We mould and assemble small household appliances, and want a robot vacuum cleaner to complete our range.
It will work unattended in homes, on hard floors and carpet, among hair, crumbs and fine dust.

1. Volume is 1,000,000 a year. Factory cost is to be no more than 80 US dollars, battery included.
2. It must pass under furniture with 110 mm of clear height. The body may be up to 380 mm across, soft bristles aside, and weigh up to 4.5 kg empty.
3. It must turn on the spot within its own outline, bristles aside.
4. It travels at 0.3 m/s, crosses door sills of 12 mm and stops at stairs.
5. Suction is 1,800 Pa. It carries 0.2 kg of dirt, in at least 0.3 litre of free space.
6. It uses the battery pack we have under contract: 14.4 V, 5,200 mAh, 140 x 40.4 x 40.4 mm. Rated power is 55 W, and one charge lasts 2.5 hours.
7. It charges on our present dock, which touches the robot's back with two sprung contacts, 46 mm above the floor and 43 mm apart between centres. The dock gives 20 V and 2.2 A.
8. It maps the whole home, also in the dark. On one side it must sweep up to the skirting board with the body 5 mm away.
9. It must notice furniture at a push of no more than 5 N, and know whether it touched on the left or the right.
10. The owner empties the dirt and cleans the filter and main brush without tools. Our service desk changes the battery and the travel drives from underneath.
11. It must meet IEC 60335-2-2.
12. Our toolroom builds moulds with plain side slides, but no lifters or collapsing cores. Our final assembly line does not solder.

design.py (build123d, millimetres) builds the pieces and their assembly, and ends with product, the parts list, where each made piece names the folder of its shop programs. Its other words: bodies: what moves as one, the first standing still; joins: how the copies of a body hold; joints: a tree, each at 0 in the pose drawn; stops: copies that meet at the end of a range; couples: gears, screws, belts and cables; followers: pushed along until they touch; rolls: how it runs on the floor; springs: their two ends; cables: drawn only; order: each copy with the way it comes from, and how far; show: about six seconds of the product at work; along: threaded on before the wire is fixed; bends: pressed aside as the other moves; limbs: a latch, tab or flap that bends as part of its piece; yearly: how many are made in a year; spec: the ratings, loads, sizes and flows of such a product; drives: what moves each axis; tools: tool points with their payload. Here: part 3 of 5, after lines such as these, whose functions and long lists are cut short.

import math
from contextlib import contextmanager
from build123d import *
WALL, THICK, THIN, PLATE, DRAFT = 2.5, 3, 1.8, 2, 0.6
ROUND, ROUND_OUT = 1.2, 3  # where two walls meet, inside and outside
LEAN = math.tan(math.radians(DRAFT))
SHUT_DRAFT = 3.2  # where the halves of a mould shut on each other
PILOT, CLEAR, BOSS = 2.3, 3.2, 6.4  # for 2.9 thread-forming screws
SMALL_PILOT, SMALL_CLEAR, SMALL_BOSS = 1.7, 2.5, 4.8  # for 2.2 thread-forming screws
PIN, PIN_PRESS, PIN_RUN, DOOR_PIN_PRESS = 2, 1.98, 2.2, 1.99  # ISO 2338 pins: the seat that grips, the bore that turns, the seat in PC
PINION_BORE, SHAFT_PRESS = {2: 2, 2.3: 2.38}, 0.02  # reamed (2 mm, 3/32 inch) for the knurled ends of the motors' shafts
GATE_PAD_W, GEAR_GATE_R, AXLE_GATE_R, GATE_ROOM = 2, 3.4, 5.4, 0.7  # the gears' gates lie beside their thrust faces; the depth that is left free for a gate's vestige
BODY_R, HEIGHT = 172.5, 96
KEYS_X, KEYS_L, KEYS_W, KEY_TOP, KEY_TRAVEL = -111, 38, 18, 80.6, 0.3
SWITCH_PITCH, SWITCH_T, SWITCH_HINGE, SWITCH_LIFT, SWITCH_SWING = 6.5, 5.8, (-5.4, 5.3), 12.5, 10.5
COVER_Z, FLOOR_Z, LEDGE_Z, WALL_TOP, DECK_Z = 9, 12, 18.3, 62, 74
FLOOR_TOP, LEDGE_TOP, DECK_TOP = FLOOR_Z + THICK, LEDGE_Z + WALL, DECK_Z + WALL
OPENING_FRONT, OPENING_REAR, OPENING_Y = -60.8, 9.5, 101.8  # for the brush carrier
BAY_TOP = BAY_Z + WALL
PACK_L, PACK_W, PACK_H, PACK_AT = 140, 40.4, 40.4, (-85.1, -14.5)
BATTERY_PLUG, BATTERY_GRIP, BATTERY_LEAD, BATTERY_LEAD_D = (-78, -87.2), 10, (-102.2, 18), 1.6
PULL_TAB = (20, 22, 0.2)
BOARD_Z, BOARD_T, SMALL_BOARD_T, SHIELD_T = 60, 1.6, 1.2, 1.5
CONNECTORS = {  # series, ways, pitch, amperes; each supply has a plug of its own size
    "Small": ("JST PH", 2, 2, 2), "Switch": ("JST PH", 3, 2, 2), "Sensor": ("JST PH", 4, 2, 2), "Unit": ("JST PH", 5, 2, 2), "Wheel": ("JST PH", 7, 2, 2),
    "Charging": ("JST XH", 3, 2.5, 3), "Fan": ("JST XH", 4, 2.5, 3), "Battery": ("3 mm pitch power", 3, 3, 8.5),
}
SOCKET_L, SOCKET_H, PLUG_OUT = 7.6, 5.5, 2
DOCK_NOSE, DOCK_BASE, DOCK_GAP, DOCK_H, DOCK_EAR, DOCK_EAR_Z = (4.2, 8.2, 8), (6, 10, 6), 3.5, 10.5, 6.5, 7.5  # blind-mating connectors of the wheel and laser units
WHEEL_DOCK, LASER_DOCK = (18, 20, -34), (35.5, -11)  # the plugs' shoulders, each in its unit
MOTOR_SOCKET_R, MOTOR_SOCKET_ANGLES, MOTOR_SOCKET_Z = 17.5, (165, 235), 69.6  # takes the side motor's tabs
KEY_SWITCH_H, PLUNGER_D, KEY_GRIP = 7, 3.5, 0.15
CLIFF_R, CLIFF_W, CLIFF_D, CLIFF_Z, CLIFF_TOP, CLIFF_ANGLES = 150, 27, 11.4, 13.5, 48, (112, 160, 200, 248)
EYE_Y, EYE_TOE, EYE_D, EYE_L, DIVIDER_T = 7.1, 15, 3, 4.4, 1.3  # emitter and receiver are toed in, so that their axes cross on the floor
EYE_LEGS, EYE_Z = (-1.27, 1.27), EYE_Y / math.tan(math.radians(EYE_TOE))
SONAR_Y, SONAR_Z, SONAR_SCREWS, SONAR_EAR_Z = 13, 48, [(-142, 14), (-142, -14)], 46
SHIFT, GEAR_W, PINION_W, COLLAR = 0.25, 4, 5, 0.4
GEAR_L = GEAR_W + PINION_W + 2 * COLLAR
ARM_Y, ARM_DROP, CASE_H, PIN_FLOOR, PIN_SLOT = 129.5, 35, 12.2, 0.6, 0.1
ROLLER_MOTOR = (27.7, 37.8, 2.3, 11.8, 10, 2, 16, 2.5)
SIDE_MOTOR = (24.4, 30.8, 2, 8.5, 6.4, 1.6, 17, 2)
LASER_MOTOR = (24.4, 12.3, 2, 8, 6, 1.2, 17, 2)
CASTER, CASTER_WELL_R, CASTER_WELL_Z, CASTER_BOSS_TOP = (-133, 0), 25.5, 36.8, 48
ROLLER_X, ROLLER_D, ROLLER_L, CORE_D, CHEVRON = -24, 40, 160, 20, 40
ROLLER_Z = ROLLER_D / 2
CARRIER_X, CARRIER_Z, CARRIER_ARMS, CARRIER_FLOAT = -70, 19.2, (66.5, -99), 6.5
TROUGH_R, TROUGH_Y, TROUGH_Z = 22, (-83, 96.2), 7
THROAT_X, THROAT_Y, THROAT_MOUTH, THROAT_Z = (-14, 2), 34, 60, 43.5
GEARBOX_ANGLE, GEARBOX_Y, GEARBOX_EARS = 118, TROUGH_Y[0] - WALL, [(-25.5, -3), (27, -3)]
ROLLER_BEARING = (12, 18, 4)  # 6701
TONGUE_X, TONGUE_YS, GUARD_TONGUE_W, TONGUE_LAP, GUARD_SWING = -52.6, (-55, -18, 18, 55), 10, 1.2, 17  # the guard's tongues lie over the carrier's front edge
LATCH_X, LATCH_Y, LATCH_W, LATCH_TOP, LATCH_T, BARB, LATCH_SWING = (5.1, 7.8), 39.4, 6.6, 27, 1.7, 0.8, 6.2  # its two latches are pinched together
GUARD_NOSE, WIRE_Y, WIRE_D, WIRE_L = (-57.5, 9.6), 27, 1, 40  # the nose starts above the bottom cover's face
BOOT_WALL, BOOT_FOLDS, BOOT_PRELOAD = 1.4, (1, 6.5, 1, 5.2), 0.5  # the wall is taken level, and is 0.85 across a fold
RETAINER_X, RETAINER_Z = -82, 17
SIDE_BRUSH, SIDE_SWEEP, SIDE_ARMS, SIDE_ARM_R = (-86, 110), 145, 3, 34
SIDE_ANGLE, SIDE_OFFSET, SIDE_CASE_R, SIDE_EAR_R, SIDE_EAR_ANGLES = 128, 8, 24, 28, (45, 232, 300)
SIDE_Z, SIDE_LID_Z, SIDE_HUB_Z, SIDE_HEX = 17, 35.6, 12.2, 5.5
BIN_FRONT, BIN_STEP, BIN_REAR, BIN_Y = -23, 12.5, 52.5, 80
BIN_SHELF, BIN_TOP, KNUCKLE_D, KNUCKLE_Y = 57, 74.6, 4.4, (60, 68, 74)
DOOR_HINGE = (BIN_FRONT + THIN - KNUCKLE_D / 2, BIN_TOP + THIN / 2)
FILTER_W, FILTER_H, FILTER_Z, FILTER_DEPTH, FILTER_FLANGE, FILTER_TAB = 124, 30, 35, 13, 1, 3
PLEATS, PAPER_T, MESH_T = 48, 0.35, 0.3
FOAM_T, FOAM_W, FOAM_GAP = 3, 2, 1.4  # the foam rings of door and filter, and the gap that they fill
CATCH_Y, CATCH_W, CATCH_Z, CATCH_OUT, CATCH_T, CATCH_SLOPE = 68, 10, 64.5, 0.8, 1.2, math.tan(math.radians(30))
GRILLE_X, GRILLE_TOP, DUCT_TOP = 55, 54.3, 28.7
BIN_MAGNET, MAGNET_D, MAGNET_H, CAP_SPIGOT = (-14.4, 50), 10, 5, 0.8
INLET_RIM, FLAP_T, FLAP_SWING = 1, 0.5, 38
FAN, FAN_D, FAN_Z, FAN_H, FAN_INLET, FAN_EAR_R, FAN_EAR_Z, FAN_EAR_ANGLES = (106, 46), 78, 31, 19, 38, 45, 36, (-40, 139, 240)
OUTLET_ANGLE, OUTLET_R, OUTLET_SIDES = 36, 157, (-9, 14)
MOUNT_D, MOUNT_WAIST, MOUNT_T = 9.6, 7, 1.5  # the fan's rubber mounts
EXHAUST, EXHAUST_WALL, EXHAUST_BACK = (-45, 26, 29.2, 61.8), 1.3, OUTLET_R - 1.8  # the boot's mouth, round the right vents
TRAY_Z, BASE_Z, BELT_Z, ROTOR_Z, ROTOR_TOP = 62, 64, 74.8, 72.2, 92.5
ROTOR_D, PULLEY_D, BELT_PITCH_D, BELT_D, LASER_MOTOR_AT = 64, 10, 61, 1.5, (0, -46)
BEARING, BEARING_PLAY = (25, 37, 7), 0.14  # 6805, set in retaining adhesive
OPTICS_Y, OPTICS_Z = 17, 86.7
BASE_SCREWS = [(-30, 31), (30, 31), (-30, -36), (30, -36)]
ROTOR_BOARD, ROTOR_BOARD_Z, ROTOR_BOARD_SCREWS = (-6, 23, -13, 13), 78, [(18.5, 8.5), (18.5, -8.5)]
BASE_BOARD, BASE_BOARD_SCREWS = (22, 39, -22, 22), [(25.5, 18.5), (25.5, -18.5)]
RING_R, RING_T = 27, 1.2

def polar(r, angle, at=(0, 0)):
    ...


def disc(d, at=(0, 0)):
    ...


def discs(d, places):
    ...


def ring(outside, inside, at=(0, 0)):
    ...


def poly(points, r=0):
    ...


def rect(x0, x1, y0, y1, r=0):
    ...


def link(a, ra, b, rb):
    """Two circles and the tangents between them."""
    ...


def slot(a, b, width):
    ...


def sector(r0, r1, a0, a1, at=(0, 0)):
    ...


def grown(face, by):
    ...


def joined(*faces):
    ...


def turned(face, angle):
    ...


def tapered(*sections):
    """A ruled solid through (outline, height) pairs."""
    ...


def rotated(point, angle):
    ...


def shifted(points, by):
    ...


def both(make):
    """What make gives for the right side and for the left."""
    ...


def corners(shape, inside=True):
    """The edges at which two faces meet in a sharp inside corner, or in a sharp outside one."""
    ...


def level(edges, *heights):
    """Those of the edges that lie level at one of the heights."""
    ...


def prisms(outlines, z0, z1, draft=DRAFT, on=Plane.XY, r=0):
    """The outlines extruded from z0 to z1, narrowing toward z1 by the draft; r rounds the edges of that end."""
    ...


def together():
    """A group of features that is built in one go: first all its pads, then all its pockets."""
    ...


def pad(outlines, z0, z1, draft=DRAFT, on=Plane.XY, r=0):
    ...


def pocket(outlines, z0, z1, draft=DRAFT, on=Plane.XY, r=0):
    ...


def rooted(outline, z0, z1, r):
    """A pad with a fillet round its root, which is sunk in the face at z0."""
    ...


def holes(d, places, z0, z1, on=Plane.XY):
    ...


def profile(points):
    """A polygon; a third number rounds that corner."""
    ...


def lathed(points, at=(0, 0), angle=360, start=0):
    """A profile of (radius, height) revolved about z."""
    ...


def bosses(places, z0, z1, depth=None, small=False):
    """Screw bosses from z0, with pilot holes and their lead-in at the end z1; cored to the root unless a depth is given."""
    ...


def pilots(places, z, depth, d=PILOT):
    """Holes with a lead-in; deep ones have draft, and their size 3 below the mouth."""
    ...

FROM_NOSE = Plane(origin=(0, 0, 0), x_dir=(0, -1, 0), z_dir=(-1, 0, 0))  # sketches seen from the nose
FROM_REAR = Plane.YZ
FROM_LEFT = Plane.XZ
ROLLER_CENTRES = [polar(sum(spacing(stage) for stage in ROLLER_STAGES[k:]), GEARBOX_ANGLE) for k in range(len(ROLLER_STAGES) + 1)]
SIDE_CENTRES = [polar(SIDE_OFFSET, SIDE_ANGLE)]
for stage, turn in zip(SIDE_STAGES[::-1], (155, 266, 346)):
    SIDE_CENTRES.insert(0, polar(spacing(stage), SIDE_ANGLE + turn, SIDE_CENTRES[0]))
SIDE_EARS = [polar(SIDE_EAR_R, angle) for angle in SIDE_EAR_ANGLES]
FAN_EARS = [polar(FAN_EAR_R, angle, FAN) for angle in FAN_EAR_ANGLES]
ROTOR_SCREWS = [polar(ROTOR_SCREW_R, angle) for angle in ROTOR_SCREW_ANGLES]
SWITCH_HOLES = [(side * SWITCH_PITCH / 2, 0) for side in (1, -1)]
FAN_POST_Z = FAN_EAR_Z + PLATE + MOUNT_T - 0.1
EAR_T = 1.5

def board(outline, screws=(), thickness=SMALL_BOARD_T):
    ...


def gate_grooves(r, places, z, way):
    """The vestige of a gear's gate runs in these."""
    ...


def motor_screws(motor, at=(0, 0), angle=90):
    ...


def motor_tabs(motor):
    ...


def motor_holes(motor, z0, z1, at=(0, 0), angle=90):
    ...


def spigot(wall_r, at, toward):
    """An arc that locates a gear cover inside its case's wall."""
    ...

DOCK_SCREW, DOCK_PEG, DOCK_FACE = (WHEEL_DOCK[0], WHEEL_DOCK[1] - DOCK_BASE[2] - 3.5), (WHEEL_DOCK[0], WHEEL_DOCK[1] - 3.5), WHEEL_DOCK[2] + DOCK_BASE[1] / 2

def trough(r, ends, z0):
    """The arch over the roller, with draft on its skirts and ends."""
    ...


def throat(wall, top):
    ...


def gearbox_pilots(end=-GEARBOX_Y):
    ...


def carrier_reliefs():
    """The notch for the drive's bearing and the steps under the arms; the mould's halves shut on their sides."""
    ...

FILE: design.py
def make_brush_carrier():
    left, right = TROUGH_Y
    beam = (-57.5, -54.6)
    with BuildPart() as carrier:
        add(trough(TROUGH_R + WALL, (left - WALL, right + WALL), FLOOR_Z))
        add(throat(WALL, THROAT_Z) - prisms(rect(-60, 20, -99, 99), 0, FLOOR_Z, 0)[0])
        skirt = joined(rect(ROLLER_X - TROUGH_R - WALL, ROLLER_X + TROUGH_R + WALL, left - WALL, right + WALL), rect(-10, THROAT_X[1] + WALL + 0.2, -THROAT_MOUTH - 3, THROAT_MOUTH + 3))
        pad(skirt, FLOOR_Z, TROUGH_Z)
        pad(poly([(beam[0], CARRIER_ARMS[1] - 1.75), (beam[1], CARRIER_ARMS[1] - 1.75), (beam[1], GEARBOX_Y), (8.6, GEARBOX_Y), (8.6, right + 3.5), (-49.5, right + 3.5), (-49.5, 80), (beam[0], 72)]), FLOOR_Z, FLOOR_TOP, 0)
        arms = [rect(CARRIER_X - 3.6, beam[1], y - 1.75, y + 1.75) for y in CARRIER_ARMS]
        pad(joined(rect(*beam, CARRIER_ARMS[1], CARRIER_ARMS[0]), *arms), FLOOR_Z, CARRIER_Z + 3.4)
        add(carrier_reliefs(), mode=Mode.SUBTRACT)
        for y in CARRIER_ARMS:
            pad(disc(4, (CARRIER_X, CARRIER_Z)), -y - 6, -y + 6, 0, FROM_LEFT)
        pad([rect(ROLLER_X + x - 2.2, ROLLER_X + x + 2.2, GEARBOX_Y, GEARBOX_Y + 9) for x, _ in GEARBOX_EARS], FLOOR_TOP, ROLLER_Z - 0.8)
        add([trough(TROUGH_R + WALL + 2.5, (y - 0.8, y + 0.8), FLOOR_TOP) & prisms(rect(-60, -19, -99, 99), 0, 60, 0)[0] for y in (-32, -11, 11, 44, 74)])  # ribs
        pad(rect(-36, -32, 29, 31), ROLLER_Z + TROUGH_R - 2, 49.7)  # meets the shelf at the top of the float
        hollow = trough(TROUGH_R, (left, right), TROUGH_Z)
        add([hollow.fillet(ROUND, corners(hollow, False) - level(hollow.edges(), TROUGH_Z)), throat(0, THROAT_Z - WALL)], mode=Mode.SUBTRACT)
        pocket(rect(*THROAT_X, -THROAT_Y, THROAT_Y), THROAT_Z - WALL, THROAT_Z, 0)
        slots = [rect(TONGUE_X, TONGUE_X + 3.6, y - GUARD_TONGUE_W / 2 - 0.3, y + GUARD_TONGUE_W / 2 + 0.3) for y in TONGUE_YS]
        pocket(slots + both(lambda s: rect(LATCH_X[0] - 0.15, OPENING_REAR, s * (LATCH_Y - 0.3), s * (LATCH_Y + LATCH_W))), FLOOR_Z, FLOOR_TOP, 0)
        for y in TONGUE_YS:  # room for the tongue to swing
            pocket(poly([(TONGUE_X - 1.2, FLOOR_Z), (TONGUE_X, FLOOR_Z), (TONGUE_X, FLOOR_TOP - 0.2)]), -y - GUARD_TONGUE_W / 2 - 0.3, -y + GUARD_TONGUE_W / 2 + 0.3, 0, FROM_LEFT)
        add(gearbox_pilots(), mode=Mode.SUBTRACT)
    return carrier.part


def make_carrier_retainer():
    with BuildPart() as retainer:
        pad(rect(RETAINER_X - 4, CARRIER_X + 4, -6.5, 6.5, 1), RETAINER_Z - PLATE, RETAINER_Z, 0)
        pocket(rect(CARRIER_X - 5, CARRIER_X + 5, -2.2, 2.2), RETAINER_Z - PLATE, RETAINER_Z, 0)
        holes(CLEAR, [(RETAINER_X, 0)], RETAINER_Z - PLATE, RETAINER_Z)
    return retainer.part


ROLLER_CASE_SCREWS = [polar(22.4, 10, ROLLER_CENTRES[1]), polar(22.4, 190, ROLLER_CENTRES[1]), polar(14.2, 105, ROLLER_CENTRES[0])]


def roller_case_outline(inset=0.0):
    motor, middle, output = ROLLER_CENTRES
    plain = joined(link(output, 14 - inset, middle, 21.4 - inset), link(middle, 21.4 - inset, motor, 13.5 - inset))
    return plain if inset else joined(plain, *discs(SMALL_BOSS + 0.6, ROLLER_CASE_SCREWS))


def make_roller_gear_case():
    motor, middle, output = ROLLER_CENTRES
    with BuildPart() as case:
        pad(roller_case_outline(), 0, CASE_H)
        pad([link(output, 8, at, 3.2) for at in GEARBOX_EARS], 0, PLATE, 0)
        pocket(roller_case_outline(THIN) - discs(SMALL_BOSS, ROLLER_CASE_SCREWS), CASE_H, PLATE)
        pilots(ROLLER_CASE_SCREWS, CASE_H, PLATE - CASE_H, SMALL_PILOT)
        _, outside, width = ROLLER_BEARING
        pad(disc(outside + 4, output), 0, -2.9, 0)
        pilots([output], PLATE, -width, outside - 0.04)
        holes(outside - 1.6, [output], -2.9, PLATE - width)
        holes(PIN_PRESS, [middle], 0, PLATE)
        holes(SMALL_CLEAR, GEARBOX_EARS, 0, PLATE)
        motor_holes(ROLLER_MOTOR, 0, PLATE, motor, GEARBOX_ANGLE + 90)
    return case.part


def make_roller_gear_cover():
    with BuildPart() as cover:
        pad(roller_case_outline(), CASE_H, CASE_H + PLATE, 0)
        pad(discs(SMALL_BOSS, ROLLER_CENTRES[1:2]), CASE_H + PLATE, CASE_H + PLATE + 1, 0)
        spigot(13.5 - THIN, ROLLER_CENTRES[0], GEARBOX_ANGLE)
        spigot(14 - THIN, ROLLER_CENTRES[2], GEARBOX_ANGLE + 180)
        pad(disc(2.8, polar(-8, GEARBOX_ANGLE)), CASE_H, PLATE + COLLAR + GEAR_W + 1.2)  # keeps the socket and its bearing in
        holes(PIN + 0.05, ROLLER_CENTRES[1:2], CASE_H, CASE_H + PLATE)
        gate_grooves(GEAR_GATE_R, ROLLER_CENTRES[1:2], CASE_H, 1)
        holes(SMALL_CLEAR, ROLLER_CASE_SCREWS, CASE_H, CASE_H + PLATE)
    return cover.part


def core_profile():
    half, r = ROLLER_L / 2, CORE_D / 2
    return [(0, -half), (r - 0.75, -half), (r, 0), (r - 0.75, half), (0, half)]


def core_keys(play=0.0):
    """Two ribs in the core's bore, which carry the torque."""
    return both(lambda s: rect(s * (CORE_D / 2 - 3.2 - play), s * CORE_D, -0.6 - play, 0.6 + play))


def make_roller_core():
    half = ROLLER_L / 2
    with BuildPart() as core:
        add(lathed(core_profile()))
        for side in (1, -1):
            pocket(disc(CORE_D - 4.5), side * half, side * 1.2, 0.5, r=1)
            pad([key & disc(CORE_D - 3.5) for key in core_keys()], side * half, 0, -0.5)
    return core.part


def chevron(section, start):
    """A section wound along the roller from its middle to both ends."""
    half = Solid.extrude_linear_with_rotation(turned(section, start), (0, 0, 0), (0, 0, ROLLER_L / 2), CHEVRON)
    return [half, half.mirror(Plane.XY)]


def wire_ways():
    """The blades and bristles are notched to pass the guard's wires."""
    return [solid for s in (1, -1) for solid in prisms(ring(ROLLER_D + 2, 2 * (ROLLER_Z - TROUGH_Z + 0.4)), s * WIRE_Y - 1.5, s * WIRE_Y + 1.5, 0)]


def make_roller_blades():
    with BuildPart() as blades:
        pad(disc(CORE_D + 3), -ROLLER_L / 2, ROLLER_L / 2, 0)
        for start in (0, 180):
            add(chevron(poly([(CORE_D / 2 + 0.5, -1), (ROLLER_D / 2 - 0.3, -0.5), (ROLLER_D / 2 - 0.3, 0.5), (CORE_D / 2 + 0.5, 1)]), start - CHEVRON / 2))
        add([lathed(core_profile()), *wire_ways()], mode=Mode.SUBTRACT)
    return blades.part


def make_bristle_row():
    with BuildPart() as row:
        add(chevron(poly([(CORE_D / 2 + 1.48, -1), (ROLLER_D / 2 - 0.1, -1.8), (ROLLER_D / 2 - 0.1, 1.8), (CORE_D / 2 + 1.48, 1)]), 90 - CHEVRON / 2))
        add(wire_ways(), mode=Mode.SUBTRACT)
    return row.part


def roller_plug():
    """A flange on z = 0, with the keyed spigot that is pressed into the core."""
    pad(disc(26), 0, PLATE, 0)
    pad(ring(CORE_D - 4.44, CORE_D - 9.2) - core_keys(0.15), 0, -8, 0.5)


def make_roller_drive_end():
    with BuildPart() as end:
        roller_plug()
        pad(rect(-3, 3, -3, 3, 0.8), PLATE, PLATE + 5)
        pocket(disc(3), 0, PLATE + 3.2)
    return end.part


def make_roller_idle_end():
    with BuildPart() as end:
        roller_plug()
        pad(disc(5), PLATE, PLATE + 7, 0)
        chamfer(end.faces().sort_by(Axis.Z)[-1].edges(), 0.4)
        pocket(disc(2), 0, PLATE + 4)
    return end.part


CAP_Y = ROLLER_L / 2 + PLATE + 0.3


def make_roller_cap():
    """The bearing at the roller's free end; y points up, z toward the roller."""
    r = TROUGH_R - 0.25
    outline = joined(disc(2 * r) & rect(-r, r, 0, r), rect(-r, r, TROUGH_Z - ROLLER_Z, 0))
    with BuildPart() as cap:
        pad(outline, -8, 0, 0.5)
        pocket(grown(outline, -THIN) - disc(9), 0, -6.2)
        holes(5.2, [(0, 0)], -8, 0)
    return cap.part


def tongue_tapers():
    half = GUARD_TONGUE_W / 2 + 0.3
    return prisms([rect(TONGUE_X - TONGUE_LAP - 0.8, TONGUE_X + 5, y - half, y + half) for y in TONGUE_YS], TROUGH_Z - PLATE, FLOOR_TOP + 4, SHUT_DRAFT)


def tongue_windows():
    """The guard's tongues are moulded through these."""
    return [taper & prisms(rect(TONGUE_X - 5, TONGUE_X + 0.25, -99, 99), TROUGH_Z - PLATE, FLOOR_TOP + 0.1, 0.5)[0] for taper in tongue_tapers()]


def latch_taper(rear=LATCH_X[1]):
    return prisms(rect(LATCH_X[0], rear, -60, 60), TROUGH_Z - PLATE - 1, LATCH_TOP + 1, 0.5)[0]


def latch_profile():
    """A hairpin spring: the inner leg stands on the guard; the outer carries the barb and ends in the finger tab."""
    t, top, catch, low = LATCH_T, LATCH_TOP, FLOOR_TOP + 0.1, TROUGH_Z - PLATE - 0.8
    outside = [(0, TROUGH_Z - 1), (0.2, top - 1), (1, top), (4.2, top), (5, top - 1), (5.9, catch + 3.4), (LATCH_W + BARB, catch + 0.6), (LATCH_W + BARB, catch), (LATCH_W - 0.2, catch), (LATCH_W - 0.35, low)]
    return [(LATCH_Y + u, z) for u, z in [*outside, (LATCH_W - 0.35 - t, low), (5 - t, top - t - 0.4), (0.2 + t, top - t - 0.4), (t, TROUGH_Z - 1)]]


GUARD_OPENING = (-41, -6)
WIRE_Z = TROUGH_Z - PLATE + WIRE_D / 2


def make_brush_guard():
    z0, top, (nose_x, nose_z) = TROUGH_Z - PLATE, FLOOR_TOP + 0.1, GUARD_NOSE
    left, heel, middle = GEARBOX_Y + 0.5, nose_x + 8, sum(GUARD_OPENING) / 2
    plan = poly([(nose_x, left), (-15, left), (-15, -100), (6, -100), (6, 100), (-48.6, 100), (nose_x, 72.5)], 1)
    section = poly([(nose_x, nose_z), (heel, z0), (7, z0), (7, TROUGH_Z), (heel + 0.4, TROUGH_Z), (nose_x + 1.6, nose_z + 1.2), (nose_x, nose_z + 1.2)])
    tongue = poly([(TONGUE_X + u, z) for u, z in ((0, TROUGH_Z + 0.7), (2, TROUGH_Z - 0.5), (1.8, top + 1), (1, top + 1.7), (-TONGUE_LAP, top + 1.3), (-TONGUE_LAP, top), (0, top))])
    with BuildPart() as guard:
        add(prisms(section, -101, 101, 0, FROM_LEFT)[0] & prisms(plan, 0, FLOOR_Z, 0)[0])  # its nose rides up a sill
        pad(rect(-6, -4.2, -80, 80), z0, z0 - 2, 0)  # backs the lip
        pad(rect(ROLLER_X - 15, ROLLER_X + 15, CAP_Y + 8.1, CAP_Y + 10.1), TROUGH_Z, ROLLER_Z + 4)  # keeps the roller's cap in
        pad(both(lambda s: rect(3, LATCH_X[1], s * (LATCH_Y - 3), s * (LATCH_Y + LATCH_T))), z0, TROUGH_Z, 0)
        with together():
            pocket(rect(*GUARD_OPENING, -ROLLER_L / 2 - 2.5, ROLLER_L / 2 + 2.5, 1), z0 - 2, TROUGH_Z)
            pocket(both(lambda s: rect(3.6, 8, s * (LATCH_Y + LATCH_T), s * (LATCH_Y + 16))), z0, TROUGH_Z, 0)  # for a fingertip
            pocket(both(lambda s: slot((-11, s * 94), (3, s * 94), 3.5)), z0, z0 + 0.8, 0)
            pocket(both(lambda s: rect(middle - WIRE_L / 2, middle + WIRE_L / 2, s * WIRE_Y - WIRE_D / 2 - 0.03, s * WIRE_Y + WIRE_D / 2 + 0.03)), z0 - 2, z0 + WIRE_D, 0)
        add([prisms(tongue, -99, 99, 0, FROM_LEFT)[0] & taper for taper in tongue_tapers()])
        add(tongue_windows(), mode=Mode.SUBTRACT)
        for side in (1, -1):
            hairpin = poly([(side * y, z) for y, z in latch_profile()])
            add(prisms(hairpin, 0, 10, 0, FROM_REAR)[0] & latch_taper())
    return guard.part


LIP_H, LIP_NOTCH = 6.9, (2.4, 2.2)


def make_guard_lip():
    with BuildPart() as lip:
        pad(rect(-ROLLER_L / 2, ROLLER_L / 2, 0, LIP_H, 0.5), 0, 1, 0)
        pocket(both(lambda s: rect(s * WIRE_Y - LIP_NOTCH[0] / 2, s * WIRE_Y + LIP_NOTCH[0] / 2, LIP_H - LIP_NOTCH[1], LIP_H + 2, 0.8)), 0, 1, 0)  # for the guard's wires
    return lip.part


def boot_skin(by):
    """The bellows' face that lies by outside its inner one: out, in, and out again to the lip."""
    mouth = lambda reach: rect(THROAT_X[0] - reach, THROAT_X[1] + reach, -THROAT_Y - reach, THROAT_Y + reach, 1 + reach)
    foot = THROAT_Z + 1
    rise = (BIN_SHELF + BOOT_PRELOAD - foot) / 3
    folds = [(mouth(reach + by), foot + k * rise) for k, reach in enumerate(BOOT_FOLDS)]
    return tapered((mouth(by * 1.7), THROAT_Z), *folds)


def make_throat_boot():
    """A thin bellows of 40 Shore A, as moulded; it folds as the carrier floats, and the suction draws its lip against the bin."""
    with BuildPart() as boot:
        add(boot_skin(BOOT_WALL))
        add(boot_skin(0), mode=Mode.SUBTRACT)
    return boot.part


# ---------------------------------------------------------------- side brush


def side_flange():
    return joined(disc(2 * SIDE_CASE_R), *[slot(polar(SIDE_CASE_R - 5, angle), polar(SIDE_EAR_R, angle), 7.4) for angle in SIDE_EAR_ANGLES])


SIDE_MOTOR_ANGLE, SIDE_PIN_Z = SIDE_ANGLE + 62, SIDE_Z - 1.8

def make_side_gear_case():
    _, first, second, output = SIDE_CENTRES
    floor = SIDE_Z + PLATE
    with BuildPart() as case:
        pad(side_flange(), SIDE_LID_Z - PLATE, SIDE_LID_Z, 0)
        pad(disc(2 * SIDE_CASE_R), SIDE_LID_Z - PLATE, SIDE_Z, r=1.5 * THIN)
        pocket(disc(2 * (SIDE_CASE_R - THIN)), SIDE_LID_Z, floor, r=THIN / 2)
        pad(disc(30, output), floor - 0.5, COVER_Z + 0.2)  # guard cup
        pocket(ring(26.6, 10.9, output), COVER_Z + 0.2, SIDE_Z, r=THIN / 2)
        pocket(disc(12, output), COVER_Z, SIDE_HUB_Z + 0.2, 0)
        pad(disc(4.6, first), floor, floor + PINION_W)
        holes(7.2, [output], SIDE_HUB_Z, floor)
        pad(discs(SMALL_BOSS, [first, second]), SIDE_Z, SIDE_Z - 3, 0)
        holes(PIN_PRESS, [first, second], SIDE_PIN_Z, floor + PINION_W)
        holes(CLEAR, SIDE_EARS, SIDE_LID_Z - PLATE, SIDE_LID_Z)
    return case.part


def make_side_gear_cover():
    motor, first, second, _ = SIDE_CENTRES
    top = SIDE_LID_Z + PLATE
    with BuildPart() as cover:
        pad(side_flange(), SIDE_LID_Z, top, 0, r=1)
        pad(ring(2 * (SIDE_CASE_R - THIN) - 0.6, 2 * (SIDE_CASE_R - THIN) - 2.8), SIDE_LID_Z, SIDE_LID_Z - 1.4, 0)  # spigot
        pad(disc(3.8, second), SIDE_LID_Z, SIDE_Z + PLATE + GEAR_L + 0.4, 0.5)
        pad(disc(4.6, first), SIDE_LID_Z, SIDE_Z + PLATE + PINION_W + GEAR_L + 0.4, 0)
        holes(PIN + 0.05, [first, second], SIDE_Z, top)
        holes(CLEAR, SIDE_EARS, SIDE_LID_Z, top)
        motor_holes(SIDE_MOTOR, SIDE_LID_Z, top, motor, SIDE_MOTOR_ANGLE)
    return cover.part


def brush_cone(rise):
    """All that lies under the cone in which the side brush's arms and tufts slope to the floor."""
    return lathed([(0, -20), (100, -20), (100, 0.38 + rise), (SIDE_SWEEP / 2 + 2, 0.38 + rise), (9, 6.9 + rise), (0, 6.9 + rise)])


def tuft():
    return prisms(poly([(SIDE_ARM_R - 8, -1), (SIDE_ARM_R + 1, -1), (SIDE_SWEEP / 2 - 0.2, -3.5), (SIDE_SWEEP / 2 - 0.2, 3.5), (SIDE_ARM_R + 1, 1), (SIDE_ARM_R - 8, 1)]), -5, 12, 0)[0] & brush_cone(0.6) - brush_cone(-0.6)


def make_side_tuft():
    with BuildPart() as bundle:
        add(tuft())
    return bundle.part


def make_side_brush():
    seat = SIDE_HUB_Z - 5
    with BuildPart() as brush:
        add(lathed([(0, 3.6), (10, 3.6, 3), (12, 4.8), (11.9, SIDE_HUB_Z), (0, SIDE_HUB_Z)]))
        arm = prisms(poly([(10, -3), (SIDE_ARM_R, -2), (SIDE_ARM_R, 2), (10, 3)]), 0, 12, 0)[0] & brush_cone(1.4) - brush_cone(-1.4)
        add([arm.rotate(Axis.Z, 360 / SIDE_ARMS * k) for k in range(SIDE_ARMS)])
        add([tuft().rotate(Axis.Z, 360 / SIDE_ARMS * k) for k in range(SIDE_ARMS)], mode=Mode.SUBTRACT)
        pocket(ring(19.6, 10.4), SIDE_HUB_Z, seat)
        pocket(poly([polar((SIDE_HEX + 0.1) / math.sqrt(3), 60 * k) for k in range(6)]), SIDE_HUB_Z, seat)
        holes(SMALL_CLEAR, [(0, 0)], 0, seat)
        holes(4.8, [(0, 0)], 0, seat - THIN)
    return brush.part


# ---------------------------------------------------------------- bin, filter and fan duct

FILTER_X = BIN_REAR - (BIN_TOP - FILTER_Z) * LEAN  # the bin's rear face at the filter's middle


def filter_outline(by=0.0):
    return rect(-FILTER_W / 2 - by, FILTER_W / 2 + by, -FILTER_H / 2 - by, FILTER_H / 2 + by, 2.5 + by)


def filter_window(end=BIN_REAR + 1):
    return prisms(filter_outline(FOAM_GAP).translate((0, FILTER_Z, 0)), BIN_REAR - 4, end, 0, FROM_REAR)


def door_pin_holes(d, side, start, end):
    return prisms(disc(d, DOOR_HINGE), side * start, side * end, 0, FROM_LEFT)


def bin_outline(front, inset=0.0):
    return rect(front + inset, BIN_REAR - inset, inset - BIN_Y, BIN_Y - inset, max(3.3 - inset, 1))


def catch_outline(side, by=0.0):
    return rect(BIN_REAR - 2, BIN_REAR + 4, side * CATCH_Y - CATCH_W / 2 - by, side * CATCH_Y + CATCH_W / 2 + by)


CATCH_X, BARB_Z = BIN_REAR + CATCH_OUT + 0.2, CATCH_Z - 0.5  # the inner face of the door's catches, and the edge of their barbs


def catch_window(side):
    """The catch's barb is moulded through this; it lies outside the seal."""
    return catch_outline(side) & rect(CATCH_X - 2.2, CATCH_X + 0.05, -BIN_Y, BIN_Y)


def catch_taper(side, reach, z):
    """The catch narrows toward its barb, as does the core that comes down through the window."""
    return prisms(catch_outline(side) & rect(CATCH_X - 2.2, CATCH_X + reach, -BIN_Y, BIN_Y), BIN_TOP, z, SHUT_DRAFT)[0]


INLET = (THROAT_X[0] - 2, THROAT_X[1] + 2, -THROAT_Y - 2, THROAT_Y + 2)
FLAP_Z, FLAP_ROOT, MAGNET_TOP = BIN_SHELF + THIN + INLET_RIM, INLET[0] - 1, BIN_SHELF + THIN + MAGNET_H + CAP_SPIGOT + 0.05


def flap_box(by=0.0):
    return INLET[0] - 4.4 - by, INLET[1] + 1.4 + by, INLET[2] - 1.4 - by, INLET[3] + 1.4 + by


def flap_outline(by=0.0):
    return rect(*flap_box(by), 1)


def make_inlet_flap():
    """Bonded along its front edge; the air lifts it, and it falls shut when the fan stops."""
    with BuildPart() as flap:
        pad(flap_outline(), 0, FLAP_T, 0)
    return flap.part


def make_magnet_cap():
    with BuildPart() as cap:
        pad(disc(MAGNET_D + 2.9), 0, 1.2, 0)
        pad(ring(MAGNET_D + 0.2, MAGNET_D - 2), 0, -CAP_SPIGOT, 0)  # locates it for the weld, and keeps the magnet down
    return cap.part


def bin_body(inset, r):
    """The bin's stepped shape, so far inside its skin, with its edges rounded by r."""
    floor, shelf, step = FLOOR_TOP + inset, BIN_SHELF + inset, lambda z: BIN_STEP + inset + (BIN_TOP - z) * LEAN
    side = profile([(BIN_FRONT - 1, shelf), (step(shelf), shelf, THIN / 2 + inset), (step(floor), floor, 1.6 * THIN - inset), (BIN_REAR + 1, floor), (BIN_REAR + 1, HEIGHT), (BIN_FRONT - 1, HEIGHT)])
    body = (prisms(bin_outline(BIN_FRONT, inset), BIN_TOP, floor - 1)[0] & prisms(side, -BIN_Y - 1, BIN_Y + 1, 0, FROM_LEFT)[0]).solid()
    return body.fillet(r, corners(body, inside=False) - level(body.edges(), BIN_TOP))


def make_bin():
    inner, outer, end = KNUCKLE_Y
    with BuildPart() as tub:
        add(bin_body(0, 2))
        add(bin_body(THIN, 0.8), mode=Mode.SUBTRACT)
        pad(flap_outline(0.1), BIN_SHELF + THIN, FLAP_Z, 0)  # the flap's seat
        pocket(rect(*INLET, 3), BIN_SHELF, BIN_TOP - 5)
        cup = joined(disc(MAGNET_D + 3, BIN_MAGNET), rect(BIN_FRONT + THIN / 2, BIN_MAGNET[0], BIN_MAGNET[1] - 4, BIN_MAGNET[1] + 4))
        pad(cup - disc(MAGNET_D + 0.2, BIN_MAGNET), BIN_SHELF + THIN, MAGNET_TOP)  # the magnet's cup grows out of the front wall
        add(filter_window(), mode=Mode.SUBTRACT)
        keeper = poly([(BIN_REAR - 1, BIN_TOP), (BIN_REAR + CATCH_OUT, BIN_TOP), (BIN_REAR + CATCH_OUT - 0.1, CATCH_Z), (BIN_REAR - 1, CATCH_Z - (CATCH_OUT + 0.9) * CATCH_SLOPE)])
        for side in (1, -1):
            add(prisms(keeper, -BIN_Y, BIN_Y, 0, FROM_LEFT)[0] & prisms(catch_outline(side, -0.2), BIN_TOP, BIN_SHELF)[0])
            pocket(rect(BIN_FRONT - 3, BIN_FRONT + 3, side * (inner - 0.2), side * (outer + 0.2)), BIN_TOP, DOOR_HINGE[1] - KNUCKLE_D / 2 - 0.2, 0)
            pad(disc(KNUCKLE_D, DOOR_HINGE), side * (outer + 0.2), side * end, 0, FROM_LEFT)
            add(door_pin_holes(DOOR_PIN_PRESS, side, outer, end), mode=Mode.SUBTRACT)
    return tub.part


def make_bin_door():
    inner, outer, _ = KNUCKLE_Y
    top, grip, x = BIN_TOP + THIN, rect(16, 45, -22, 22, 6), CATCH_X
    catch = poly([(x + 0.05, BIN_TOP), (x - 0.05, BARB_Z + 0.9 * CATCH_SLOPE), (x - 0.95, BARB_Z), (x - 0.95, CATCH_Z - 1.2), (x + 0.2, CATCH_Z - 3.4), (x + CATCH_T - 0.1, CATCH_Z - 3.4), (x + CATCH_T + 0.1, BIN_TOP)])
    with BuildPart() as door:
        pad(rect(DOOR_HINGE[0], BIN_REAR, -BIN_Y, BIN_Y, 1), BIN_TOP, top, 0)
        pad(disc(THIN, DOOR_HINGE), -inner, inner, 0, FROM_LEFT)
        pad(bin_outline(BIN_FRONT, THIN + FOAM_GAP) - bin_outline(BIN_FRONT, THIN + FOAM_GAP + 1.2), BIN_TOP, BIN_TOP - FOAM_T - 1.5)  # carries the seal
        add(rooted(grown(grip, THIN), BIN_TOP, BIN_TOP - 10, THIN / 2))  # finger wells, with a bar to lift the bin by
        fillet(level(door.edges(), BIN_TOP - 10), 1.5 * THIN)
        pocket([rect(16, 29.3, -22, 22, 4), rect(31.7, 45, -22, 22, 4)], top, BIN_TOP - 10 + THIN, r=ROUND)
        for side in (1, -1):
            pad(catch_outline(side, 3) & rect(0, x + CATCH_T + 0.4, -BIN_Y, BIN_Y), BIN_TOP, top, 0)
            pocket(catch_window(side), BIN_TOP, top, 0)
            add(prisms(catch, -BIN_Y, BIN_Y, 0, FROM_LEFT)[0] & catch_taper(side, 2.5, BIN_SHELF))
            pocket(rect(BIN_FRONT - 3, DOOR_HINGE[0] + KNUCKLE_D / 2 + 0.3, side * outer, side * (BIN_Y + 1)), BIN_TOP, top, 0)
            pad(disc(KNUCKLE_D, DOOR_HINGE), side * inner, side * outer, 0, FROM_LEFT)
            add(door_pin_holes(PIN_RUN, side, inner + 1.5, outer), mode=Mode.SUBTRACT)
    return door.part


def make_door_seal():
    with BuildPart() as seal:
        pad(bin_outline(BIN_FRONT, THIN + FOAM_GAP - FOAM_W) - bin_outline(BIN_FRONT, THIN + FOAM_GAP), 0, FOAM_T, 0)
    return seal.part


def make_filter_seal():
    with BuildPart() as seal:
        pad(filter_outline(FOAM_W) - filter_outline(), 0, FOAM_T, 0)
    return seal.part


def make_filter_frame():
    with BuildPart() as frame:
        pad(filter_outline(3.5), 0, FILTER_FLANGE, 0)
        chamfer(frame.faces().sort_by(Axis.Z)[-1].edges(), 0.5)  # leads it past the gasket
        pad(both(lambda s: rect(s * FILTER_W / 2, s * (FILTER_W / 2 + 3.5 + FILTER_TAB), -6, 6, 1)), 0, FILTER_FLANGE, 0)  # tabs to pull it by; one takes the gate, clear of the gasket
        pad(filter_outline(), 0, -FILTER_DEPTH, 0.5)
        pocket(filter_outline(-1.4), FILTER_FLANGE, -FILTER_DEPTH, 0.5)
    return frame.part


def make_filter_pleats():
    half, count = FILTER_W / 2 - 1.7, 2 * PLEATS
    folds = [(-half + 2 * half * k / count, -(FILTER_DEPTH - 0.6) * (k % 2)) for k in range(count + 1)]
    lap = PAPER_T * (FILTER_DEPTH - 0.6) / (2 * half / count)  # the paper's thickness, taken along a fold's height
    with BuildPart() as pleats:
        pad(poly([(x, max(z, lap - FILTER_DEPTH) + 0.5) for x, z in folds] + [(x, max(z, lap - FILTER_DEPTH) + 0.5 - lap) for x, z in folds[::-1]]), 1.55 - FILTER_H / 2, FILTER_H / 2 - 1.55, 0, FROM_LEFT)
        add(prisms(filter_outline(-1.55), 1, -FILTER_DEPTH, 0), mode=Mode.INTERSECT)
    return pleats.part


def make_filter_mesh():
    with BuildPart() as mesh:
        pad(filter_outline(-0.3), 0, MESH_T, 0)
    return mesh.part


def make_filter_gasket():
    with BuildPart() as gasket:
        pad(filter_outline(3.5) - filter_outline(-1), 0, FOAM_T, 0)
    return gasket.part


def duct_outline():
    return joined(poly([(GRILLE_X, -70), (GRILLE_X + 15, -70), (118, 26), (FAN[0], 70), (GRILLE_X, 70)], 3.6), disc(54, FAN))


def grille(start=GRILLE_X - 1):
    panes = [rect(20 * k - 59, 20 * k - 41, z - 6, z + 6, 1.5) for k in range(6) for z in (FILTER_Z - 7, FILTER_Z + 7)]
    return prisms(panes, start, GRILLE_X + 3.5, 0, FROM_REAR)


def make_fan_duct():
    plenum = duct_outline() & rect(0, GRILLE_X + 11.5, -80, 80)
    with BuildPart() as duct:
        pad(duct_outline(), FLOOR_TOP, DUCT_TOP)
        pad(plenum, FLOOR_TOP, GRILLE_TOP)
        pocket(grown(duct_outline(), -PLATE), FLOOR_TOP, DUCT_TOP - PLATE)
        pocket(grown(plenum, -PLATE), FLOOR_TOP, GRILLE_TOP - PLATE)
        fillet(corners(duct.part), PLATE / 2)
        fillet(level(duct.edges(), GRILLE_TOP), PLATE / 2)
        pad(ring(53.2, 51, FAN), DUCT_TOP, DUCT_TOP + 1.2, 0)  # locates the ring seal
        holes(FAN_INLET, [FAN], DUCT_TOP - PLATE, DUCT_TOP)
        pad(ring(8.4, 4.6, FAN_EARS[2]), DUCT_TOP, FAN_EAR_Z - MOUNT_T)
        bosses(FAN_EARS[2:], DUCT_TOP, FAN_POST_Z, small=True)
        add(grille(), mode=Mode.SUBTRACT)
    return duct.part


def snout_section(by=0.0):
    return rect(OUTLET_SIDES[0] - by, OUTLET_SIDES[1] - 0.3 + by, -FAN_H / 2 - by, FAN_H / 2 + by)


def make_exhaust_boot():
    """Stretched over the fan's snout; its rim bears on the rear wall round the vents. z points outward from the robot's centre."""
    left, right, low, high = EXHAUST
    middle, back = FAN_Z + FAN_H / 2, EXHAUST_BACK
    mouth = rect(left, right, low - middle, high - middle, 2)
    with BuildPart() as boot:
        pad(mouth, back, BODY_R, 0.5)
        pocket(grown(mouth, -EXHAUST_WALL), BODY_R, OUTLET_R, 0.5)
        pad(snout_section(EXHAUST_WALL), back, back - 5)
        pocket(snout_section(-0.5), back - 5, OUTLET_R, 0)
        add(prisms(disc(2 * (BODY_R - WALL)), -FAN_H * 2, FAN_H * 2, 0, FROM_LEFT), mode=Mode.INTERSECT)
    return boot.part


def make_inlet_seal():
    with BuildPart() as seal:
        pad(ring(50, FAN_INLET), 0, 3.5, 0)
    return seal.part


# ---------------------------------------------------------------- laser unit; its pieces have the turret's axis as z

BASE_TOP = BASE_Z + PLATE
ROTOR_FLOOR, COIL_LEAD_R = ROTOR_Z + THIN, 7.2
ROTOR_SEAT = ROTOR_TOP - 3.8  # where the rotor cover's cups stand on their bosses


def make_laser_base():
    _, outside, width = BEARING
    with BuildPart() as base:
        ears = [link((0, 0), 14, at, 4) for at in BASE_SCREWS]
        pad(joined(disc(66), link((0, 0), 26, LASER_MOTOR_AT, 13), rect(20, BASE_BOARD[1] + 0.5, -22.5, 22.5, 2), *ears), BASE_Z, BASE_TOP, 0)
        add(rooted(disc(outside + 4.2), BASE_TOP, BASE_Z + width, PLATE / 2))
        pad(disc(outside + 1.4), BASE_Z, BASE_Z - 1.7, 0)
        pilots([(0, 0)], BASE_Z + width, -width, outside + BEARING_PLAY)
        holes(outside - 3.4, [(0, 0)], BASE_Z - 0.5, BASE_Z)
        add(rooted(disc(12), BASE_Z - 0.5, BASE_Z + width, 0.5))  # carries the fixed coil, and inside it the data receiver
        holes(5.1, [(0, 0)], BASE_Z - 1.7, BASE_Z + width)
        holes(1.6, [(COIL_LEAD_R, 0)], BASE_Z - 1.7, BASE_Z)
        holes(SMALL_CLEAR, BASE_SCREWS, BASE_Z, BASE_TOP)
        pad(discs(SMALL_BOSS, BASE_BOARD_SCREWS), BASE_Z, TRAY_Z + 0.3, 0)
        pad(discs(SMALL_BOSS, BASE_BOARD_SCREWS), BASE_TOP, BASE_TOP + 0.6, 0)
        pocket(rect(28.2, BASE_BOARD[1] + 3, LASER_DOCK[1] - 5.6, LASER_DOCK[1] + 5.6, 1), BASE_Z, BASE_TOP, 0)  # for the plug and the wires
        pilots(BASE_BOARD_SCREWS, BASE_TOP + 0.6, -5, SMALL_PILOT)
        motor_holes(LASER_MOTOR, BASE_Z, BASE_TOP, LASER_MOTOR_AT, 0)
    return base.part


OPTICS = ((OPTICS_Y, 6), (-OPTICS_Y, 8))  # laser and lens: place and barrel diameter
OPTICS_X = (-20.5, -6.5)


def make_laser_rotor():
    bore, _, width = BEARING
    drum, journal = (BELT_PITCH_D - BELT_D) / 2, (bore - BEARING_PLAY) / 2
    with BuildPart() as rotor:
        add(lathed([(10.5, BASE_Z), (journal - 0.3, BASE_Z), (journal, BASE_Z + 0.4), (journal, BASE_Z + width), (14.2, BASE_Z + width), (14.2, ROTOR_Z, 0.8), (ROTOR_D / 2, ROTOR_Z), (ROTOR_D / 2, ROTOR_FLOOR), (drum, ROTOR_FLOOR, 0.6), (drum, ROTOR_FLOOR + 3), (drum - 1.6, ROTOR_FLOOR + 3), (drum - 1.6, ROTOR_FLOOR, 0.8), (4, ROTOR_FLOOR), (4, ROTOR_Z), (10.4, ROTOR_Z, 0.8)]))
        pad([sector(RING_R - RING_T / 2, RING_R + RING_T / 2, 24 * k, 24 * k + (12 if k else 6)) for k in range(15)], ROTOR_Z, ROTOR_Z - 2.6, 0)  # toothed ring; the short tooth is the index
        holes(1.6, [(9.4, 0)], ROTOR_Z - 0.8, ROTOR_FLOOR)  # for the coil's lead
        bosses(ROTOR_SCREWS, ROTOR_FLOOR, ROTOR_SEAT, small=True)
        bosses(ROTOR_BOARD_SCREWS, ROTOR_FLOOR, ROTOR_BOARD_Z, ROTOR_BOARD_Z - ROTOR_Z, small=True)
        for y, d in OPTICS:  # saddles
            pad([rect(x - 0.9, x + 0.9, y - d / 2 - 1.6, y + d / 2 + 1.6) for x in (OPTICS_X[0] + 5, OPTICS_X[1] - 2)], ROTOR_FLOOR, OPTICS_Z + 1)
            pocket(rect(OPTICS_X[0] + 3, OPTICS_X[1], y - d / 2 - 0.06, y + d / 2 + 0.06), OPTICS_Z + 1, OPTICS_Z - d / 2)
    return rotor.part


def optics_ports(end=ROTOR_D / 2 + 1):
    return prisms([disc(d - 1, (-y, OPTICS_Z)) for y, d in OPTICS], 19, end, 0, FROM_NOSE)


def make_rotor_cover():
    r, rim = ROTOR_D / 2, BELT_Z + 1
    with BuildPart() as cover:
        add(lathed([(r - 2.1, rim), (r, rim), (r - 0.2, ROTOR_TOP, 1.5), (0, ROTOR_TOP), (0, ROTOR_TOP - 1.5), (r - 2.3, ROTOR_TOP - 1.5)]))
        pad(discs(7.4, ROTOR_SCREWS), ROTOR_TOP - 1.5, ROTOR_SEAT, 0)
        holes(4.8, ROTOR_SCREWS, ROTOR_SEAT + 1.5, ROTOR_TOP)
        holes(SMALL_CLEAR, ROTOR_SCREWS, ROTOR_SEAT, ROTOR_TOP)
        add(optics_ports(), mode=Mode.SUBTRACT)
    return cover.part


PULLEY_Z = (BASE_TOP + 1, BELT_Z + 1.4)
GROOVE_W, PULLEY_FLANGE_D = 1.6, 11.5


def make_motor_pulley():
    low, high = PULLEY_Z
    floor, rim = (PULLEY_D - BELT_D) / 2, PULLEY_FLANGE_D / 2
    with BuildPart() as pulley:
        add(lathed([(0, low), (3, low), (3, BELT_Z - 1.8), (rim, BELT_Z - 1.8), (rim, BELT_Z - GROOVE_W / 2), (floor, BELT_Z - GROOVE_W / 2), (floor, BELT_Z + GROOVE_W / 2), (rim, BELT_Z + GROOVE_W / 2), (rim, high), (0, high)]))
        holes(PINION_BORE[LASER_MOTOR[2]], [(0, 0)], low, high)
    return pulley.part


def make_laser_belt():
    path = link((0, 0), BELT_PITCH_D / 2, LASER_MOTOR_AT, PULLEY_D / 2).outer_wire()
    with BuildPart() as belt:
        for edge in path.edges():
            add(Solid.sweep(Face(Wire.make_circle(BELT_D / 2, Plane(edge @ 0, z_dir=edge % 0))), Wire([edge])))
    return belt.part


def make_rotor_board():
    with BuildPart() as pcb:
        board(rect(*ROTOR_BOARD), ROTOR_BOARD_SCREWS)
    return pcb.part


def make_base_board():
    with BuildPart() as pcb:
        board(rect(*BASE_BOARD), BASE_BOARD_SCREWS)
    return pcb.part


# ---------------------------------------------------------------- bought parts


def pan_screw(d, length, pointed=True):
    head, high = {1.9: (3.6, 1.58), 2: (4, 1.6), 2.2: (4.2, 1.83), 2.5: (5, 2.1), 2.9: (5.5, 2.41)}[d]
    tip = [(d / 10, -length), (d / 2, 0.8 * d - length)] if pointed else [(d / 2 - 0.3, -length), (d / 2, 0.3 - length)]
    with BuildPart() as screw:
        add(lathed([(0, -length), *tip, (d / 2, 0), (head / 2, 0), (head / 2, high * 0.5), (head * 0.31, high), (0, high)]))
        pocket([turned(rect(-head / 4, head / 4, -d / 9, d / 9), angle) for angle in (0, 90)], high, high * 0.35, 0)
    return screw.part


def sleeve(bore, outside, length):
    """A bush, washer, bearing ring, coil or magnet ring that stands on z = 0."""
    with BuildPart() as part:
        pad(ring(outside, bore), 0, length, 0)
    return part.part


def outer_ring(bearing, bore):
    with BuildPart() as race:
        pad(disc(bearing[1]), 0, bearing[2], 0)
        chamfer(race.edges().filter_by(GeomType.CIRCLE), 0.3)
        holes(bore, [(0, 0)], 0, bearing[2])
    return race.part


def button(d, length):
    """A magnet or a photodiode that stands on z = 0."""
    with BuildPart() as part:
        pad(disc(d), 0, length, 0)
    return part.part


def dowel(d, length):
    with BuildPart() as pin:
        Cylinder(d / 2, length, align=(Align.CENTER, Align.CENTER, Align.MIN))
        chamfer(pin.edges().filter_by(GeomType.CIRCLE), d / 10)
    return pin.part


def make_stem_clip():
    with BuildPart() as clip:
        pad(ring(7, 3.2) - poly([(0, 1.3), (4, 2), (4, -2), (0, -1.3)]), 0, 0.6, 0)
    return clip.part


def motor_can(motor):
    d, length, shaft, _, boss, boss_h, _, thread = motor
    with BuildPart() as can:
        add(lathed([(0, boss_h), (boss / 2, boss_h), (boss / 2, 0), (d / 2, 0, 0.9), (d / 2, 3 - length), (d / 2 - 0.5, 3 - length), (d / 2 - 0.5, -length), (4, -length), (4, -length - 2), (0, -length - 2)]))
        pad([rect(x - 0.2, x + 0.2, -1.3, 1.3) for x, _ in motor_tabs(motor)], -length, -length - 4, 0)
        holes(shaft + 0.04, [(0, 0)], -length - 2, boss_h)
        holes(thread, motor_screws(motor), -5, 0)
    return can.part


def motor_shaft(motor, tail=1.5):
    with BuildPart() as shaft:
        pad(disc(motor[2]), -motor[1] - tail, motor[3], 0)
        pad(disc(PINION_BORE[motor[2]] + SHAFT_PRESS), motor[5] + 0.3, motor[3], 0)  # the knurl
        ends = shaft.edges().filter_by(GeomType.CIRCLE).sort_by(Axis.Z)
        chamfer([ends[0], ends[-1]], 0.2)
    return shaft.part


def make_switch_case():
    with BuildPart() as case:
        pad(rect(-6.4, 6.4, -1.5, 5, 0.4), 0, SWITCH_T, 0)
        holes(2, SWITCH_HOLES, 0, SWITCH_T)
        pad([rect(x - 0.25, x + 0.25, -5, -1.5) for x in (-5.08, 0, 5.08)], SWITCH_T / 2 - 0.6, SWITCH_T / 2 + 0.6, 0)
        holes(1.3, [SWITCH_HINGE], SWITCH_T / 2 - 1.7, SWITCH_T / 2 + 1.7)
        pocket(rect(-2.75, -0.25, 2.2, 5), SWITCH_T / 2 - 0.85, SWITCH_T / 2 + 0.85, 0)
    return case.part


def make_switch_lever():
    with BuildPart() as lever:
        blade = turned(joined(disc(1.2), rect(0, 10.8, -0.15, 0.15)), SWITCH_LIFT).translate((*SWITCH_HINGE, 0))
        pad(blade, SWITCH_T / 2 - 1.6, SWITCH_T / 2 + 1.6, 0)
        pad(rect(-2.2, -0.8, 4, 6.1), SWITCH_T / 2 - 0.7, SWITCH_T / 2 + 0.7, 0)
    return lever.part


def make_key_switch():
    with BuildPart() as switch:
        pad(rect(-3, 3, -3, 3), 0, 3.5, 0)
        holes(PLUNGER_D + 0.1, [(0, 0)], 2.5 - KEY_TRAVEL, 3.5)
    return switch.part


def make_key_plunger():
    with BuildPart() as plunger:
        pad(disc(PLUNGER_D), 2.5, KEY_SWITCH_H, 0)
    return plunger.part


def connector_section(ways, pitch, play):
    """The plug's section, with the key that lets it in one way only."""
    half = ways * pitch / 2 + 0.9 + play
    return joined(rect(-half, half, 1 - play, 4.3 + play), rect(-1 - play, 1 + play, 4, 4.9 + play))


def socket(kind):
    """Stands on z = 0, with its mouth at the origin, facing +x."""
    _, ways, pitch, _ = CONNECTORS[kind]
    with BuildPart() as housing:
        pad(rect(-SOCKET_L, 0, -ways * pitch / 2 - 1.95, ways * pitch / 2 + 1.95), 0, SOCKET_H, 0)
        pocket(connector_section(ways, pitch, 0), 0, -5, 0, FROM_REAR)
    return housing.part


def plug(kind, grip=PLUG_OUT):
    _, ways, pitch, _ = CONNECTORS[kind]
    with BuildPart() as housing:
        pad(connector_section(ways, pitch, 0.01), -5, grip, 0, FROM_REAR)
    return housing.part


def dock_section(size, play=0.0):
    return rect(-size[0] / 2 - play, size[0] / 2 + play, -size[1] / 2 - play, size[1] / 2 + play, 0.5)


def dock_plug():
    """The shoulder lies on z = 0, and the tapered nose points up."""
    pad(dock_section(DOCK_BASE), 0, -DOCK_BASE[2], 0)
    add(tapered((dock_section(DOCK_NOSE), 0), (dock_section(DOCK_NOSE), DOCK_NOSE[2] - 1), (dock_section(DOCK_NOSE, -0.6), DOCK_NOSE[2])))


def make_laser_dock_plug():
    with BuildPart() as housing:
        dock_plug()
    return housing.part


def make_wheel_dock_plug():
    screw, peg, face = (0, DOCK_SCREW[1] - WHEEL_DOCK[1]), (0, DOCK_PEG[1] - WHEEL_DOCK[1]), DOCK_BASE[1] / 2
    with BuildPart() as housing:
        dock_plug()
        pad(slot(screw, peg, 5), face, face - EAR_T, 0, FROM_LEFT)
        holes(SMALL_CLEAR, [screw], face, 0, FROM_LEFT)
        holes(2, [peg], face, face - 2.3, FROM_LEFT)
    return housing.part


def make_dock_socket():
    """As it stands over its plug; its contacts float."""
    with BuildPart() as housing:
        pad(dock_section(DOCK_NOSE, 1.4), DOCK_GAP, DOCK_GAP + DOCK_H, 0)
        pad(slot((-DOCK_EAR, 0), (DOCK_EAR, 0), 5.2), DOCK_EAR_Z, DOCK_EAR_Z + EAR_T, 0)
        add(tapered((dock_section(DOCK_NOSE, 0.9), DOCK_GAP), (dock_section(DOCK_NOSE, 0.1), DOCK_GAP + 1), (dock_section(DOCK_NOSE, 0.1), DOCK_NOSE[2] + 0.6)), mode=Mode.SUBTRACT)
        holes(SMALL_CLEAR, [(-DOCK_EAR, 0), (DOCK_EAR, 0)], DOCK_EAR_Z, DOCK_EAR_Z + EAR_T)
    return housing.part


def make_motor_socket():
    """Two spring contacts that the side motor's tabs slide into; the origin is on the motor's axis."""
    ears, tabs = [polar(MOTOR_SOCKET_R, angle) for angle in MOTOR_SOCKET_ANGLES], SIDE_MOTOR_ANGLE + 90
    with BuildPart() as housing:
        pad([link((0, 0), 6, at, 3) for at in ears], 0, EAR_T, 0)
        pad(turned(rect(-11.5, 11.5, -5.5, 5.5, 1), tabs), 0, 3.8, 0)
        holes(8.6, [(0, 0)], 0, 1.2)
        holes(3, [(0, 0)], 0, 3.8)
        pocket([turned(rect(x - 0.35, x + 0.35, -1.6, 1.6), tabs) for x, _ in motor_tabs(SIDE_MOTOR)], 0, 3.2, 0)
        holes(SMALL_CLEAR, ears, 0, EAR_T)
    return housing.part


def make_earth_finger():
    drop = BOARD_Z - BAY_TOP - SHIELD_T + 0.04
    with BuildPart() as finger:
        pad(rect(-2.2, 2.2, -drop, 0, 0.6), -1.2, 1.2, 0, FROM_LEFT)
        pocket([rect(-2.05, 2.05, 0.15 - drop, -0.15, 0.45), rect(1, 3, 0.15 - drop, -0.15)], -2, 2, 0, FROM_LEFT)
    return finger.part


def make_cliff_eye():
    """A lensed 3 mm emitter or phototransistor, its flange on z = 0, with its legs formed up to the board."""
    lens = lathed([(0, -EYE_L), (EYE_D / 2, -EYE_L, EYE_D / 2 - 0.05), (EYE_D / 2, 0), (1.95, 0), (1.95, 1), (0, 1)])
    with BuildPart() as eye:
        add(lens.rotate(Axis.X, -EYE_TOE))
        pad([rect(x - 0.25, x + 0.25, -0.25, 0.25) for x in EYE_LEGS], 0.4, CLIFF_TOP - EYE_Z, 0)
    return eye.part


def make_ring_sensor():
    with BuildPart() as fork:
        pad(rect(-2.5, 2.5, -2, 2), 0, 4, 0)
        pocket(rect(-1, 1, -2, 2), 1.2, 4, 0)
    return fork.part


def pack_section(inset=0.0):
    return rect(inset - PACK_W / 2, PACK_W / 2 - inset, inset - PACK_H / 2, PACK_H / 2 - inset, 2 - inset)


def pull_tabs(play=0.0):
    width, length, _ = PULL_TAB
    return both(lambda s: rect(-width / 2 - play, width / 2 + play, s * (PACK_L / 2 - 3 + play), s * (PACK_L / 2 - 3 - length - play)))


def make_pack_case():
    with BuildPart() as case:
        pad(pack_section(), -PACK_L / 2, PACK_L / 2 - 1.7, 0, FROM_LEFT)
        pocket(pack_section(1.7), 1.7 - PACK_L / 2, PACK_L / 2, 0, FROM_LEFT)
        pocket(pull_tabs(0.2), -PACK_H / 2, PULL_TAB[2] - PACK_H / 2, 0)
    return case.part


def make_pull_tab():
    with BuildPart() as tab:
        pad(pull_tabs()[0], -PACK_H / 2, PULL_TAB[2] - PACK_H / 2, 0)
    return tab.part


def make_pack_cap():
    x, top = BATTERY_LEAD[0] - PACK_AT[0], BATTERY_LEAD[1] - FLOOR_Z - PACK_H / 2
    with BuildPart() as cap:
        pad(pack_section(), PACK_L / 2 - 1.7, PACK_L / 2, 0, FROM_LEFT)
        pad(rect(x - 2.2, x + 2.2, top - 5, top, 1), PACK_L / 2, PACK_L / 2 + 5.2, 0, FROM_LEFT)  # where the lead leaves
    return cap.part


def make_battery_grommet():
    with BuildPart() as grommet:
        pad(rect(-1.8, 1.8, -2.35, 2.35, 0.5) - slot((0, -1), (0, 1), BATTERY_LEAD_D + 0.1), 0, 4, 0)
    return grommet.part


def make_cell():
    with BuildPart() as cell:
        add(lathed([(0, 0), (8.8, 0), (9.2, 0.5), (9.2, 63.3), (8.8, 63.8), (3.3, 63.8), (3.3, 65), (0, 65)]))
    return cell.part


def make_pack_protection():
    with BuildPart() as module:
        Box(PACK_W - 3.6, 6.2, PACK_H - 3.6)
    return module.part


def fan_outline(inset=0.0):
    u, v = rotated(FAN, -OUTLET_ANGLE)
    snout = turned(rect(0, OUTLET_R - u + inset, OUTLET_SIDES[0] - v + inset, OUTLET_SIDES[1] - v - inset - 0.3), OUTLET_ANGLE)
    return joined(disc(FAN_D - 2 * inset), snout)


def make_fan_housing():
    ears = shifted(FAN_EARS, (-FAN[0], -FAN[1]))
    with BuildPart() as housing:
        pad(fan_outline(), 0, FAN_H, 0)
        pad([link(polar(FAN_D / 2 - 3, angle), 7, at, 5.4) for angle, at in zip(FAN_EAR_ANGLES, ears)], FAN_EAR_Z - FAN_Z, FAN_EAR_Z - FAN_Z + PLATE, 0)
        pad(disc(40), FAN_H, FAN_H + 4.5, 0)
        pocket(fan_outline(THIN), THIN, FAN_H - THIN, 0)
        holes(FAN_INLET - 2, [(0, 0)], 0, THIN)
        holes(3.06, [(0, 0)], FAN_H - THIN, FAN_H + 4)
        holes(MOUNT_WAIST, ears, 0, FAN_H)
    return housing.part


def make_fan_mount():
    bore, waist, r = SMALL_BOSS / 2 + 0.06, MOUNT_WAIST / 2, MOUNT_D / 2
    with BuildPart() as grommet:
        add(lathed([(bore, -MOUNT_T), (r, -MOUNT_T), (r, 0), (waist, 0), (waist, PLATE), (r, PLATE), (r, PLATE + MOUNT_T - 0.1), (bore, PLATE + MOUNT_T - 0.1)]))
    return grommet.part


def make_fan_driver():
    with BuildPart() as driver:
        pad(poly([polar(22, 120 * k + 50) for k in range(3)], 5), 0, 1.2, 0)
        pad(rect(-13, -8, -2, 6), 1.2, 3.6, 0)
    return driver.part


def make_fan_impeller():
    with BuildPart() as impeller:
        pad(disc(62), FAN_H - 4.5, FAN_H - 3, 0)
        pad([turned(sector(23.4, 24.4, 43, 98, (14, -11)), 40 * k) & disc(62) for k in range(9)], 4, FAN_H - 4.5, 0)
        pad(ring(62, FAN_INLET - 2), 2.8, 4, 0)
        add(lathed([(0, 8), (3, 8), (9, FAN_H - 4.5), (1.5, FAN_H - 4.5), (1.5, FAN_H + 3.8), (0, FAN_H + 3.8)]))
    return impeller.part


def make_sonar():
    with BuildPart() as sonar:
        pad(rect(-155, -146, -SONAR_Y - 9, SONAR_Y + 9, 1), CASTER_WELL_Z + WALL + 0.2, SONAR_Z + 9, 0)
        pad([slot((-147, y), (x, y), 6) for x, y in SONAR_SCREWS], SONAR_EAR_Z, SONAR_EAR_Z + PLATE, 0)
        ports = both(lambda s: (s * SONAR_Y, SONAR_Z))
        pad(discs(16, ports), 155, 163, 0, FROM_NOSE)
        holes(13, ports, 160, 163, FROM_NOSE)
        holes(SMALL_CLEAR, SONAR_SCREWS, SONAR_EAR_Z, SONAR_EAR_Z + PLATE)
    return sonar.part
